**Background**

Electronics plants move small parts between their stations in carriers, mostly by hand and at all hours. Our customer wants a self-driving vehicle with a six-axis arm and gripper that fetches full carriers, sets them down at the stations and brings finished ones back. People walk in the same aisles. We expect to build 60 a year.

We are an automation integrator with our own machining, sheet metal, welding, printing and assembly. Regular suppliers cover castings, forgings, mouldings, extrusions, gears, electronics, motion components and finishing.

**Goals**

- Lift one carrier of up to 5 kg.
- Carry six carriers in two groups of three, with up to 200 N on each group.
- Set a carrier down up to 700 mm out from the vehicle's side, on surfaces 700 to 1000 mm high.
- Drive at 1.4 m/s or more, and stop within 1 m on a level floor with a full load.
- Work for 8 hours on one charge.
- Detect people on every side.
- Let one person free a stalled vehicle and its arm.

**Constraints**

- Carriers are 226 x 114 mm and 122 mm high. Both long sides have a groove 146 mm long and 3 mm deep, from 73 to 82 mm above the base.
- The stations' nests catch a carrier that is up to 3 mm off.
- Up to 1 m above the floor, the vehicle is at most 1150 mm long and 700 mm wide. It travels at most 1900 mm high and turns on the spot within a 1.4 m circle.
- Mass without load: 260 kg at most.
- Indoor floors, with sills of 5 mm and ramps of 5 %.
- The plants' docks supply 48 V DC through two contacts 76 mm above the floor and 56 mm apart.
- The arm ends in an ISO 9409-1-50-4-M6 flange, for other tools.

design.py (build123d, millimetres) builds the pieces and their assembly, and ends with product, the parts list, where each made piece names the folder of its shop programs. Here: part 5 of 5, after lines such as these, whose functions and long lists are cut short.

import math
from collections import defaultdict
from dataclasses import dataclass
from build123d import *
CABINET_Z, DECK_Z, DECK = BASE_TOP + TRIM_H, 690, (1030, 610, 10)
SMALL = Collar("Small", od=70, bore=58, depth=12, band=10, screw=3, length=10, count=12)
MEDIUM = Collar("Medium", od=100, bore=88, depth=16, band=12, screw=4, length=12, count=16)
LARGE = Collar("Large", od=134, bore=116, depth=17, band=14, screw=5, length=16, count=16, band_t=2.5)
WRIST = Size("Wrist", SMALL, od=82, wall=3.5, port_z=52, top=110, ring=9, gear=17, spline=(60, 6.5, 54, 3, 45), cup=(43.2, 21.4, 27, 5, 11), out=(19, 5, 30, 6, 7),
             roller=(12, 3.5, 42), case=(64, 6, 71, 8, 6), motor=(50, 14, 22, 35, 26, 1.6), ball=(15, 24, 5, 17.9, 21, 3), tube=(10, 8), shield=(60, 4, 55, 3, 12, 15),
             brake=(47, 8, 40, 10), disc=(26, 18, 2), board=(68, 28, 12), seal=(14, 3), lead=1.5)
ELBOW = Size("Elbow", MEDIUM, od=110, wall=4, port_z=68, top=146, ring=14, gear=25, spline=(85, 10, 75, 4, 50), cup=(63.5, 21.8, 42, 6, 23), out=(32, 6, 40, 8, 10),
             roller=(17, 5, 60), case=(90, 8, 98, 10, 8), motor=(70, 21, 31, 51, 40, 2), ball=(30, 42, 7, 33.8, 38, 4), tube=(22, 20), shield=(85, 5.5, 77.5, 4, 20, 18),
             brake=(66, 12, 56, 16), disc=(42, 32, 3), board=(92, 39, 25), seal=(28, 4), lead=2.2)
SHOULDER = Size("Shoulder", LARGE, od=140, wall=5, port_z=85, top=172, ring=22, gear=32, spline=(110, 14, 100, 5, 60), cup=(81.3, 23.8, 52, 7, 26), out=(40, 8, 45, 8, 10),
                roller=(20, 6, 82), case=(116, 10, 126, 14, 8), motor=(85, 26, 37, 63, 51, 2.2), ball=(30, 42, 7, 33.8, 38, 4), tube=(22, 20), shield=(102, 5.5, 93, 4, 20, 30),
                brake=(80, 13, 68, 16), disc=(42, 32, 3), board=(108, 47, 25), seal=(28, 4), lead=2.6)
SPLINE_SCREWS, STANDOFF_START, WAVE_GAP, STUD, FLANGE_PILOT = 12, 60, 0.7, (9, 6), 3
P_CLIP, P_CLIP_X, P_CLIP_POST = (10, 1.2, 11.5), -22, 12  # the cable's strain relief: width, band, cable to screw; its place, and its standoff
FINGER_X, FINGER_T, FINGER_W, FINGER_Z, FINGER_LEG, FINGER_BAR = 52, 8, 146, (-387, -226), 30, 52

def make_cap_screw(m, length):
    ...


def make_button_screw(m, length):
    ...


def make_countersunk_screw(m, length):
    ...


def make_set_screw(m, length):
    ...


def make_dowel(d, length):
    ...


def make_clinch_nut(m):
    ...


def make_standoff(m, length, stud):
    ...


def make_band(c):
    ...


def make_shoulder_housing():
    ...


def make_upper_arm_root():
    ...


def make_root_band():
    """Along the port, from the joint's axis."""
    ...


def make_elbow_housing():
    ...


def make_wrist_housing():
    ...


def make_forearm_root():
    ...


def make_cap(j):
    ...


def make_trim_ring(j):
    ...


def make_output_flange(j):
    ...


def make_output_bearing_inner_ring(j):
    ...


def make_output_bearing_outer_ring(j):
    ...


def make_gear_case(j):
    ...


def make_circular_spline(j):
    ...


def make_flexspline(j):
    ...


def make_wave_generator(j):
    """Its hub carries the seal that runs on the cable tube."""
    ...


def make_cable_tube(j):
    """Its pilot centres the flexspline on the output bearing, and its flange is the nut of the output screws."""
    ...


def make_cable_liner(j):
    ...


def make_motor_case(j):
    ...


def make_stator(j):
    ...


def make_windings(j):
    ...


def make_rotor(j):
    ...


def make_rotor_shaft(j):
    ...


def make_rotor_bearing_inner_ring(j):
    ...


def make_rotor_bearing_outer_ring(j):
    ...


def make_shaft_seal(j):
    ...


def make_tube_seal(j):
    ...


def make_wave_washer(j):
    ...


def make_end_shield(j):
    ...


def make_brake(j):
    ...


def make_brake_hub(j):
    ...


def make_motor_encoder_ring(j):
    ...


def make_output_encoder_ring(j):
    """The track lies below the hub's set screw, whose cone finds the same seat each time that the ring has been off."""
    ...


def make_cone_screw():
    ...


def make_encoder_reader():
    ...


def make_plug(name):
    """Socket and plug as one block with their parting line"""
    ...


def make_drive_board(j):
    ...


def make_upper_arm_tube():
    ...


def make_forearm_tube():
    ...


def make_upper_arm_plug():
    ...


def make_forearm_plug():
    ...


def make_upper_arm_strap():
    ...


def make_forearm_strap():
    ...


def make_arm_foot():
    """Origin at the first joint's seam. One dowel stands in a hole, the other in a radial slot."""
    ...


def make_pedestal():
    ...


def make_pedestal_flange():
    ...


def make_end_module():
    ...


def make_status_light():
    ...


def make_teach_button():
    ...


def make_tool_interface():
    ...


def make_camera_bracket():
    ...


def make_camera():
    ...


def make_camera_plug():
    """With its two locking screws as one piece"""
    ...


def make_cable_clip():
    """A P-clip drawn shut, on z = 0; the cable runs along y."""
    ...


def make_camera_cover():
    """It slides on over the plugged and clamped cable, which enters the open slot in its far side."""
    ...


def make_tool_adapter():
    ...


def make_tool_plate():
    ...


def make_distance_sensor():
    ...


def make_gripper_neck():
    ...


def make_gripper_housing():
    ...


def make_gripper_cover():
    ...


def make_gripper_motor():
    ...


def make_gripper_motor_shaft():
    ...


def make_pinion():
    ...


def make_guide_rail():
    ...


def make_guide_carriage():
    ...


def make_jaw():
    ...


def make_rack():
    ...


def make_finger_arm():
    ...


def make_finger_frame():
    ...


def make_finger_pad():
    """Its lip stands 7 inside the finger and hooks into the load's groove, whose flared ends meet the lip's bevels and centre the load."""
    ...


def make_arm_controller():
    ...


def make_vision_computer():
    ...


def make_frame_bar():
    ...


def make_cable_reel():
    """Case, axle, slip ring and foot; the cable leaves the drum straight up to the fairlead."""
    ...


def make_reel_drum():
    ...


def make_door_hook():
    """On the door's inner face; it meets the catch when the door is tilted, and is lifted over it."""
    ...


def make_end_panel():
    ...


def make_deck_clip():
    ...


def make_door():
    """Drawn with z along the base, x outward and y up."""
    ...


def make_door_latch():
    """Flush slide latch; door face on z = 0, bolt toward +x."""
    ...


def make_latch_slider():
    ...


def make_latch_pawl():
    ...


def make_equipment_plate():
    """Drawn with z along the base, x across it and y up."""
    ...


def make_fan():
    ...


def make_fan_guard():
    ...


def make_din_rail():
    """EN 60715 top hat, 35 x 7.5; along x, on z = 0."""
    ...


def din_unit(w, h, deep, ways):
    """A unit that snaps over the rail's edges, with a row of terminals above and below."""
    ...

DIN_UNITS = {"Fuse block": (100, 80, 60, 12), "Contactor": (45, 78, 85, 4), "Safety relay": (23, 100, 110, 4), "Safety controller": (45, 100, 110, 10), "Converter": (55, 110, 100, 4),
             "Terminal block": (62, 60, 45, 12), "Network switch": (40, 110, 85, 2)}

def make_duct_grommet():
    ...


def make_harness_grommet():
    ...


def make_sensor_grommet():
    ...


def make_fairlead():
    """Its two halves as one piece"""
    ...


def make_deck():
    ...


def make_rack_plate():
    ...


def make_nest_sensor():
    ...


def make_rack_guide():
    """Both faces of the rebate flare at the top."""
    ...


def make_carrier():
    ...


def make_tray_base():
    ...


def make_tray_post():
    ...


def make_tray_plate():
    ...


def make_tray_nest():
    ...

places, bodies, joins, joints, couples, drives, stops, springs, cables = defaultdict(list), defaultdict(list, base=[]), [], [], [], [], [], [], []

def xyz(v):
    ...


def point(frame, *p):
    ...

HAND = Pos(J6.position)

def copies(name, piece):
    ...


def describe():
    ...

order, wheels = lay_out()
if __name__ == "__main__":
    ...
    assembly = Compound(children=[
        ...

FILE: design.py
        *copies("Frame bar", make_frame_bar()),  # Frame bar
        *copies("Equipment plate", make_equipment_plate()),  # Equipment plate
        *copies("Duct grommet", make_duct_grommet()),  # Duct grommet
        *copies("DIN rail", make_din_rail()),  # DIN rail
        *copies("Fan", make_fan()),  # Fan
        *copies("Fan guard", make_fan_guard()),  # Fan guard
        *copies("Vision computer", make_vision_computer()),  # Vision computer
        *copies("Fuse block", din_unit(*DIN_UNITS["Fuse block"])),  # Fuse block
        *copies("Contactor", din_unit(*DIN_UNITS["Contactor"])),  # Contactor
        *copies("Converter", din_unit(*DIN_UNITS["Converter"])),  # Converter
        *copies("Safety relay", din_unit(*DIN_UNITS["Safety relay"])),  # Safety relay
        *copies("Safety controller", din_unit(*DIN_UNITS["Safety controller"])),  # Safety controller
        *copies("Terminal block", din_unit(*DIN_UNITS["Terminal block"])),  # Terminal block
        *copies("Network switch", din_unit(*DIN_UNITS["Network switch"])),  # Network switch
        *copies("Arm controller", make_arm_controller()),  # Arm controller
        *copies("Cable reel", make_cable_reel()),  # Cable reel
        *copies("Reel drum", make_reel_drum()),  # Reel drum
        *copies("End panel", make_end_panel()),  # End panel
        *copies("Door", make_door()),  # Door
        *copies("Door hook", make_door_hook()),  # Door hook
        *copies("Door latch", make_door_latch()),  # Door latch
        *copies("Latch slider", make_latch_slider()),  # Latch slider
        *copies("Latch pawl", make_latch_pawl()),  # Latch pawl
        *copies("Deck", make_deck()),  # Deck
        *copies("Deck clip", make_deck_clip()),  # Deck clip
        *copies("Harness grommet", make_harness_grommet()),  # Harness grommet
        *copies("Sensor grommet", make_sensor_grommet()),  # Sensor grommet
        *copies("Fairlead", make_fairlead()),  # Fairlead
        *copies("Pedestal", make_pedestal()),  # Pedestal
        *copies("Pedestal flange", make_pedestal_flange()),  # Pedestal flange
        *copies("Rack plate", make_rack_plate()),  # Rack plate
        *copies("Rack guide", make_rack_guide()),  # Rack guide
        *copies("Nest sensor", make_nest_sensor()),  # Nest sensor
        *copies("Carrier", make_carrier()),  # Carrier
        *copies("Tray base", make_tray_base()),  # Tray base
        *copies("Tray post", make_tray_post()),  # Tray post
        *copies("Tray plate", make_tray_plate()),  # Tray plate
        *copies("Tray nest", make_tray_nest()),  # Tray nest
        *copies("Arm foot", make_arm_foot()),  # Arm foot
        *copies("Shoulder motor case", make_motor_case(SHOULDER)),  # Shoulder motor case
        *copies("Large shaft seal", make_shaft_seal(SHOULDER)),  # Large shaft seal
        *copies("Large tube seal", make_tube_seal(SHOULDER)),  # Large tube seal
        *copies("Large rotor bearing inner ring", make_rotor_bearing_inner_ring(SHOULDER)),  # Large rotor bearing inner ring
        *copies("Large rotor bearing outer ring", make_rotor_bearing_outer_ring(SHOULDER)),  # Large rotor bearing outer ring
        *copies("Shoulder stator", make_stator(SHOULDER)),  # Shoulder stator
        *copies("Shoulder windings", make_windings(SHOULDER)),  # Shoulder windings
        *copies("Shoulder rotor shaft", make_rotor_shaft(SHOULDER)),  # Shoulder rotor shaft
        *copies("Shoulder rotor", make_rotor(SHOULDER)),  # Shoulder rotor
        *copies("Large wave washer", make_wave_washer(SHOULDER)),  # Large wave washer
        *copies("Shoulder end shield", make_end_shield(SHOULDER)),  # Shoulder end shield
        *copies("Large board standoff", make_standoff(SHOULDER.shield[3], SHOULDER.shield[4], STUD[0])),  # Large board standoff
        *copies("J1 brake", make_brake(SHOULDER)),  # J1 brake
        *copies("J1 brake hub", make_brake_hub(SHOULDER)),  # J1 brake hub
        *copies("Shoulder brake", make_brake(SHOULDER)),  # Shoulder brake
        *copies("Shoulder brake hub", make_brake_hub(SHOULDER)),  # Shoulder brake hub
        *copies("Shoulder motor encoder ring", make_motor_encoder_ring(SHOULDER)),  # Shoulder motor encoder ring
        *copies("Shoulder wave generator", make_wave_generator(SHOULDER)),  # Shoulder wave generator
        *copies("Shoulder circular spline", make_circular_spline(SHOULDER)),  # Shoulder circular spline
        *copies("Shoulder gear case", make_gear_case(SHOULDER)),  # Shoulder gear case
        *copies("Shoulder cable tube", make_cable_tube(SHOULDER)),  # Shoulder cable tube
        *copies("Shoulder flexspline", make_flexspline(SHOULDER)),  # Shoulder flexspline
        *copies("Shoulder output bearing inner ring", make_output_bearing_inner_ring(SHOULDER)),  # Shoulder output bearing inner ring
        *copies("Shoulder output bearing outer ring", make_output_bearing_outer_ring(SHOULDER)),  # Shoulder output bearing outer ring
        *copies("Shoulder output flange", make_output_flange(SHOULDER)),  # Shoulder output flange
        *copies("Shoulder cable liner", make_cable_liner(SHOULDER)),  # Shoulder cable liner
        *copies("Shoulder housing", make_shoulder_housing()),  # Shoulder housing
        *copies("Shoulder drive board", make_drive_board(SHOULDER)),  # Shoulder drive board
        *copies("Encoder reader", make_encoder_reader()),  # Encoder reader
        *copies("Large bus plug", make_plug("Large bus plug")),  # Large bus plug
        *copies("Small bus plug", make_plug("Small bus plug")),  # Small bus plug
        *copies("Motor plug", make_plug("Motor plug")),  # Motor plug
        *copies("Signal plug", make_plug("Signal plug")),  # Signal plug
        *copies("Brake plug", make_plug("Brake plug")),  # Brake plug
        *copies("Thermistor plug", make_plug("Thermistor plug")),  # Thermistor plug
        *copies("Shoulder cap standoff", make_standoff(SHOULDER.shield[3], SHOULDER.shield[5], STUD[1])),  # Shoulder cap standoff
        *copies("Shoulder output encoder ring", make_output_encoder_ring(SHOULDER)),  # Shoulder output encoder ring
        *copies("Encoder set screw", make_cone_screw()),  # Encoder set screw
        *copies("Shoulder cap", make_cap(SHOULDER)),  # Shoulder cap
        *copies("Shoulder trim ring", make_trim_ring(SHOULDER)),  # Shoulder trim ring
        *copies("Upper arm root", make_upper_arm_root()),  # Upper arm root
        *copies("Large band", make_band(LARGE)),  # Large band
        *copies("Root band", make_root_band()),  # Root band
        *copies("Upper arm tube", make_upper_arm_tube()),  # Upper arm tube
        *copies("Upper arm plug", make_upper_arm_plug()),  # Upper arm plug
        *copies("Medium band", make_band(MEDIUM)),  # Medium band
        *copies("Elbow motor case", make_motor_case(ELBOW)),  # Elbow motor case
        *copies("Elbow stator", make_stator(ELBOW)),  # Elbow stator
        *copies("Elbow windings", make_windings(ELBOW)),  # Elbow windings
        *copies("Elbow rotor shaft", make_rotor_shaft(ELBOW)),  # Elbow rotor shaft
        *copies("Elbow rotor", make_rotor(ELBOW)),  # Elbow rotor
        *copies("Elbow end shield", make_end_shield(ELBOW)),  # Elbow end shield
        *copies("Elbow brake", make_brake(ELBOW)),  # Elbow brake
        *copies("Elbow brake hub", make_brake_hub(ELBOW)),  # Elbow brake hub
        *copies("Elbow motor encoder ring", make_motor_encoder_ring(ELBOW)),  # Elbow motor encoder ring
        *copies("Elbow wave generator", make_wave_generator(ELBOW)),  # Elbow wave generator
        *copies("Elbow circular spline", make_circular_spline(ELBOW)),  # Elbow circular spline
        *copies("Elbow gear case", make_gear_case(ELBOW)),  # Elbow gear case
        *copies("Elbow cable tube", make_cable_tube(ELBOW)),  # Elbow cable tube
        *copies("Elbow flexspline", make_flexspline(ELBOW)),  # Elbow flexspline
        *copies("Elbow output bearing inner ring", make_output_bearing_inner_ring(ELBOW)),  # Elbow output bearing inner ring
        *copies("Elbow output bearing outer ring", make_output_bearing_outer_ring(ELBOW)),  # Elbow output bearing outer ring
        *copies("Elbow output flange", make_output_flange(ELBOW)),  # Elbow output flange
        *copies("Elbow cable liner", make_cable_liner(ELBOW)),  # Elbow cable liner
        *copies("Elbow housing", make_elbow_housing()),  # Elbow housing
        *copies("Elbow drive board", make_drive_board(ELBOW)),  # Elbow drive board
        *copies("Elbow cap standoff", make_standoff(ELBOW.shield[3], ELBOW.shield[5], STUD[1])),  # Elbow cap standoff
        *copies("Elbow output encoder ring", make_output_encoder_ring(ELBOW)),  # Elbow output encoder ring
        *copies("Elbow cap", make_cap(ELBOW)),  # Elbow cap
        *copies("Elbow trim ring", make_trim_ring(ELBOW)),  # Elbow trim ring
        *copies("Wrist motor case", make_motor_case(WRIST)),  # Wrist motor case
        *copies("Wrist shaft seal", make_shaft_seal(WRIST)),  # Wrist shaft seal
        *copies("Wrist tube seal", make_tube_seal(WRIST)),  # Wrist tube seal
        *copies("Wrist rotor bearing inner ring", make_rotor_bearing_inner_ring(WRIST)),  # Wrist rotor bearing inner ring
        *copies("Wrist rotor bearing outer ring", make_rotor_bearing_outer_ring(WRIST)),  # Wrist rotor bearing outer ring
        *copies("Wrist stator", make_stator(WRIST)),  # Wrist stator
        *copies("Wrist windings", make_windings(WRIST)),  # Wrist windings
        *copies("Wrist rotor shaft", make_rotor_shaft(WRIST)),  # Wrist rotor shaft
        *copies("Wrist rotor", make_rotor(WRIST)),  # Wrist rotor
        *copies("Wrist wave washer", make_wave_washer(WRIST)),  # Wrist wave washer
        *copies("Wrist end shield", make_end_shield(WRIST)),  # Wrist end shield
        *copies("Wrist board standoff", make_standoff(WRIST.shield[3], WRIST.shield[4], STUD[0])),  # Wrist board standoff
        *copies("Wrist brake", make_brake(WRIST)),  # Wrist brake
        *copies("Wrist brake hub", make_brake_hub(WRIST)),  # Wrist brake hub
        *copies("Wrist motor encoder ring", make_motor_encoder_ring(WRIST)),  # Wrist motor encoder ring
        *copies("Wrist wave generator", make_wave_generator(WRIST)),  # Wrist wave generator
        *copies("Wrist circular spline", make_circular_spline(WRIST)),  # Wrist circular spline
        *copies("Wrist gear case", make_gear_case(WRIST)),  # Wrist gear case
        *copies("Wrist cable tube", make_cable_tube(WRIST)),  # Wrist cable tube
        *copies("Wrist flexspline", make_flexspline(WRIST)),  # Wrist flexspline
        *copies("Wrist output bearing inner ring", make_output_bearing_inner_ring(WRIST)),  # Wrist output bearing inner ring
        *copies("Wrist output bearing outer ring", make_output_bearing_outer_ring(WRIST)),  # Wrist output bearing outer ring
        *copies("Wrist output flange", make_output_flange(WRIST)),  # Wrist output flange
        *copies("Wrist cable liner", make_cable_liner(WRIST)),  # Wrist cable liner
        *copies("Wrist housing", make_wrist_housing()),  # Wrist housing
        *copies("Wrist drive board", make_drive_board(WRIST)),  # Wrist drive board
        *copies("Wrist cap standoff", make_standoff(WRIST.shield[3], WRIST.shield[5], STUD[1])),  # Wrist cap standoff
        *copies("Wrist output encoder ring", make_output_encoder_ring(WRIST)),  # Wrist output encoder ring
        *copies("Wrist cap", make_cap(WRIST)),  # Wrist cap
        *copies("Wrist trim ring", make_trim_ring(WRIST)),  # Wrist trim ring
        *copies("Small band", make_band(SMALL)),  # Small band
        *copies("Forearm root", make_forearm_root()),  # Forearm root
        *copies("Forearm tube", make_forearm_tube()),  # Forearm tube
        *copies("Forearm plug", make_forearm_plug()),  # Forearm plug
        *copies("End module", make_end_module()),  # End module
        *copies("Tool interface", make_tool_interface()),  # Tool interface
        *copies("Teach button", make_teach_button()),  # Teach button
        *copies("Status light", make_status_light()),  # Status light
        *copies("Tool adapter", make_tool_adapter()),  # Tool adapter
        *copies("Tool plate", make_tool_plate()),  # Tool plate
        *copies("Distance sensor", make_distance_sensor()),  # Distance sensor
        *copies("Gripper housing", make_gripper_housing()),  # Gripper housing
        *copies("Gripper motor", make_gripper_motor()),  # Gripper motor
        *copies("Gripper motor shaft", make_gripper_motor_shaft()),  # Gripper motor shaft
        *copies("Guide rail", make_guide_rail()),  # Guide rail
        *copies("Guide carriage", make_guide_carriage()),  # Guide carriage
        *copies("Jaw", make_jaw()),  # Jaw
        *copies("Rack", make_rack()),  # Rack
        *copies("Pinion", make_pinion()),  # Pinion
        *copies("Gripper neck", make_gripper_neck()),  # Gripper neck
        *copies("Gripper cover", make_gripper_cover()),  # Gripper cover
        *copies("Finger arm", make_finger_arm()),  # Finger arm
        *copies("Finger frame", make_finger_frame()),  # Finger frame
        *copies("Finger pad", make_finger_pad()),  # Finger pad
        *copies("Camera bracket", make_camera_bracket()),  # Camera bracket
        *copies("Camera", make_camera()),  # Camera
        *copies("Clip standoff", make_standoff(4, P_CLIP_POST, 6)),  # Clip standoff

        *copies("Camera plug", make_camera_plug()),  # Camera plug
        *copies("Cable clip", make_cable_clip()),  # Cable clip
        *copies("Camera cover", make_camera_cover()),  # Camera cover
        *copies("Upper arm strap", make_upper_arm_strap()),  # Upper arm strap
        *copies("Forearm strap", make_forearm_strap()),  # Forearm strap
        *copies("Button screw M3x8", make_button_screw(3, 8)),  # Button screw M3x8
        *copies("Button screw M4x10", make_button_screw(4, 10)),  # Button screw M4x10
        *copies("Button screw M4x12", make_button_screw(4, 12)),  # Button screw M4x12
        *copies("Button screw M4x6", make_button_screw(4, 6)),  # Button screw M4x6
        *copies("Button screw M4x8", make_button_screw(4, 8)),  # Button screw M4x8
        *copies("Button screw M5x10", make_button_screw(5, 10)),  # Button screw M5x10
        *copies("Button screw M6x16", make_button_screw(6, 16)),  # Button screw M6x16
        *copies("Cap screw M10x40", make_cap_screw(10, 40)),  # Cap screw M10x40
        *copies("Cap screw M3x10", make_cap_screw(3, 10)),  # Cap screw M3x10
        *copies("Cap screw M3x14", make_cap_screw(3, 14)),  # Cap screw M3x14
        *copies("Cap screw M3x45", make_cap_screw(3, 45)),  # Cap screw M3x45
        *copies("Cap screw M3x8", make_cap_screw(3, 8)),  # Cap screw M3x8
        *copies("Cap screw M4x10", make_cap_screw(4, 10)),  # Cap screw M4x10
        *copies("Cap screw M4x16", make_cap_screw(4, 16)),  # Cap screw M4x16
        *copies("Cap screw M4x25", make_cap_screw(4, 25)),  # Cap screw M4x25
        *copies("Cap screw M4x30", make_cap_screw(4, 30)),  # Cap screw M4x30
        *copies("Cap screw M4x35", make_cap_screw(4, 35)),  # Cap screw M4x35
        *copies("Cap screw M4x50", make_cap_screw(4, 50)),  # Cap screw M4x50
        *copies("Cap screw M4x8", make_cap_screw(4, 8)),  # Cap screw M4x8
        *copies("Cap screw M5x14", make_cap_screw(5, 14)),  # Cap screw M5x14
        *copies("Cap screw M5x16", make_cap_screw(5, 16)),  # Cap screw M5x16
        *copies("Cap screw M5x30", make_cap_screw(5, 30)),  # Cap screw M5x30
        *copies("Cap screw M5x60", make_cap_screw(5, 60)),  # Cap screw M5x60
        *copies("Cap screw M5x8", make_cap_screw(5, 8)),  # Cap screw M5x8
        *copies("Cap screw M6x10", make_cap_screw(6, 10)),  # Cap screw M6x10
        *copies("Cap screw M6x14", make_cap_screw(6, 14)),  # Cap screw M6x14
        *copies("Cap screw M6x16", make_cap_screw(6, 16)),  # Cap screw M6x16
        *copies("Cap screw M6x40", make_cap_screw(6, 40)),  # Cap screw M6x40
        *copies("Cap screw M8x16", make_cap_screw(8, 16)),  # Cap screw M8x16
        *copies("Cap screw M8x30", make_cap_screw(8, 30)),  # Cap screw M8x30
        *copies("Cap screw M8x45", make_cap_screw(8, 45)),  # Cap screw M8x45
        *copies("Clinch nut M4", make_clinch_nut(4)),  # Clinch nut M4
        *copies("Clinch nut M5", make_clinch_nut(5)),  # Clinch nut M5
        *copies("Countersunk screw M3x10", make_countersunk_screw(3, 10)),  # Countersunk screw M3x10
        *copies("Countersunk screw M3x12", make_countersunk_screw(3, 12)),  # Countersunk screw M3x12
        *copies("Countersunk screw M3x8", make_countersunk_screw(3, 8)),  # Countersunk screw M3x8
        *copies("Countersunk screw M4x12", make_countersunk_screw(4, 12)),  # Countersunk screw M4x12
        *copies("Countersunk screw M4x16", make_countersunk_screw(4, 16)),  # Countersunk screw M4x16
        *copies("Countersunk screw M5x16", make_countersunk_screw(5, 16)),  # Countersunk screw M5x16
        *copies("Countersunk screw M6x14", make_countersunk_screw(6, 14)),  # Countersunk screw M6x14
        *copies("Countersunk screw M6x20", make_countersunk_screw(6, 20)),  # Countersunk screw M6x20
        *copies("Countersunk screw M6x30", make_countersunk_screw(6, 30)),  # Countersunk screw M6x30
        *copies("Countersunk screw M8x20", make_countersunk_screw(8, 20)),  # Countersunk screw M8x20
        *copies("Countersunk screw M8x25", make_countersunk_screw(8, 25)),  # Countersunk screw M8x25
        *copies("Countersunk screw M8x30", make_countersunk_screw(8, 30)),  # Countersunk screw M8x30
        *copies("Countersunk screw M8x35", make_countersunk_screw(8, 35)),  # Countersunk screw M8x35
        *copies("Dowel 3x10", make_dowel(3, 10)),  # Dowel 3x10
        *copies("Dowel 3x8", make_dowel(3, 8)),  # Dowel 3x8
        *copies("Dowel 6x12", make_dowel(6, 12)),  # Dowel 6x12
        *copies("Dowel 6x14", make_dowel(6, 14)),  # Dowel 6x14
        *copies("Set screw M3x4", make_set_screw(3, 4)),  # Set screw M3x4
    ])

    # Supply rails
    #   48 V drives: battery, 35 Ah, 60 A fuse -> fuse block. Its 40 A way runs through both contactors in series, and back to the ways of the two wheel drivers (15 A each) and the arm controller (30 A).
    #   Driving and handling for a third of the time each, the robot draws about 205 W: 8 hours. The charging contacts are dead until the battery finds the dock's voltage on them. The key switch wakes the battery.
    #   48 V arm: controller -> red and black, 4 mm2, from board to board as far as the elbow, whose 10 A fuse guards the wrists' two cores of 0.75 mm2 a pole. Their crimp contacts click into the plugs after threading.
    #   Each board drives its motor (12.5, 9.5 or 4.4 A rated, 26, 19 or 10 A peak; orange leads), switches its brake, and reads its three encoder heads and the thermistors of winding and bridge.
    #   48 V logic: a 5 A way ahead of the contactors -> arm controller, and 2 A on to every board and to the tool interface's inputs, so that no stop loses a position; the heads keep their count of turns without power.
    #   48 V gates and 48 V brakes, 2 A ways ahead of the contactors: one pair -> first safety relay -> wheel drivers; one pair -> second safety relay -> arm controller.
    #   The arm's brakes open one after another, 0.1 s each at 48 V, and each board then pulses its own down to half voltage.
    #   The arm's grey signal cable has six cores: logic, gates, brakes, CAN high and low, ground.
    #   48 V release: a 3 A way ahead of the contactors -> release switch -> the release inputs of both wheel drivers, or that of the arm controller. No relay lies in this path.
    #   24 V: converter, 10 A -> terminal block -> safety controller with its relays and both scanners, network switch, both computers, fans and nest sensors. The base computer feeds the lights, sounders, inertial unit and obstacle camera.
    #   24 V tool: tool interface, 3 A, from the arm harness -> gripper motor with its brake and encoder, status light, distance sensor and camera trigger, each by its own lead; the teach button goes to its inputs.
    #   The wheel motors, their brakes and encoders hang on their drivers by one hybrid cable each, and each suspension lock on the same brake output; the drivers share the base computer's CAN bus.
    #   Ethernet: the switch joins both computers, arm controller, safety controller, rear scanner, service socket and the two antennas.
    #   The outer cable is the camera's Ethernet and power: vision computer -> slip ring of the reel -> fairlead and straps, in which it slides -> P-clip and plug. The reel takes back what a move has drawn, 900 at most.
    # Safety (yellow, two channels)
    #   Both stop buttons, both scanners, all safety edges (a wheel cover's in series with the rear one beside it), the wheels' encoders, the locks' contacts, the feedback of relays and contactors, the reset button and the release switch go to the safety controller.
    #   Arm: a button, field or edge asks for a stop on the ramps, and 0.5 s later the second relay cuts the arm's gates and brakes, whatever its controller, bus or boards do. That relay is also open unless both locks are shut.
    #   Wheels: they stop at 2 m/s2, in 0.8 s and 0.62 m from full speed, and on ramps at 1.25 m/s2, in 0.8 s from 1 m/s, watched by their encoders. A button, a ramp that isn't kept or a relay that sticks drops the first relay within 1 s: contactors, gates and brakes.
    #   Fields: picked by speed and direction, 3.5 m all round while the arm works. The closed right skin hides a wedge from both scanners, which ends 1 m from the middle and lies wholly inside those fields.
    #   A strip along each edge of that wedge is a field of its own. The robot goes on by itself only if whoever came in has left outward; a step into a strip while it stands, an edge, a button or switching on latches the stop.
    #   The reset button ends that latch, and counts only while the rear scanner sees the person who presses it. Stations are served from the right side, where they close the wedge off.
    #   Release switch: out of "run" it holds both relays and contactors open, and it stays where it is put. At "base free" the wheels' brakes and locks are open, and the robot can be pushed.
    #   At "arm free" the arm's gates and brakes are fed while its bridges are dead. The brakes open only while the teach button is held, so one person frees and carries the arm at its end;
    #   each board shorts its windings when its joint turns faster than a crawl, and the loaded arm sinks at under 10 degrees a second.
    # Footing
    #   The wheels carry 1180 N and grip with 700 N (friction 0.6): 2.5 m/s2 fully loaded, and 175 N m of yaw. J1 is run at 150 N m at most, and its brake slips there too.
    #   The base drives only with the arm over the deck, and takes bends at 0.8 m/s2 at most.
    # All screws in the wheel drives, the arm and the tool are class 12.9 (10.9 if countersunk or button-headed), and go in with medium threadlocker.
    product = {
        "name": "Mobile manipulator with six-axis arm",
        "yearly": 60,
        "pieces": describe(),
        "bodies": bodies,
        "joins": joins,
        "joints": joints,
        "stops": stops,
        "couples": couples,
        "springs": springs,
        "drives": drives,
        "tools": [{"on": "Gripper housing-1", "at": xyz(point(HAND, 0, 0, FINGER_Z[0] + 60)), "payload_kg": 5}],
        "rolls": {"along": [1, 0, 0], "wheels": wheels},
        "cables": cables,
        "order": order,
        "carries": [{"on": ["Tray nest-1"], "newtons": 200}, {"on": ["Rack plate-1"], "newtons": 200}],
        "show": [
            {"move": {"roll": 400}, "seconds": 1.2},
            {"move": {"J1": 66, "J2": -35, "J3": 25, "J4": -10, "J5": 25, "J6": 24}, "seconds": 1.3},
            {"move": {"J1": 150, "J2": 5, "J3": -12, "J4": -7, "J5": 0, "J6": -30, "pinion": -114}, "seconds": 1.1},
            {"move": {"J1": 17.9, "J2": -7.1, "J3": -18, "J4": -25.1, "J6": 72.1}, "seconds": 1.3},
            {"move": {"J2": -18.6, "J3": -27.4, "J4": -46}, "seconds": 0.4},
            {"move": {"J2": -33, "J3": -32.2, "J4": -65.2}, "seconds": 0.4},
            {"move": {"pinion": -58}, "seconds": 0.4},
        ],
        "spec": {"grams": 205000, "size": [DECK[0], None, 1700], "volts": 48, "run_hours": 8},
    }
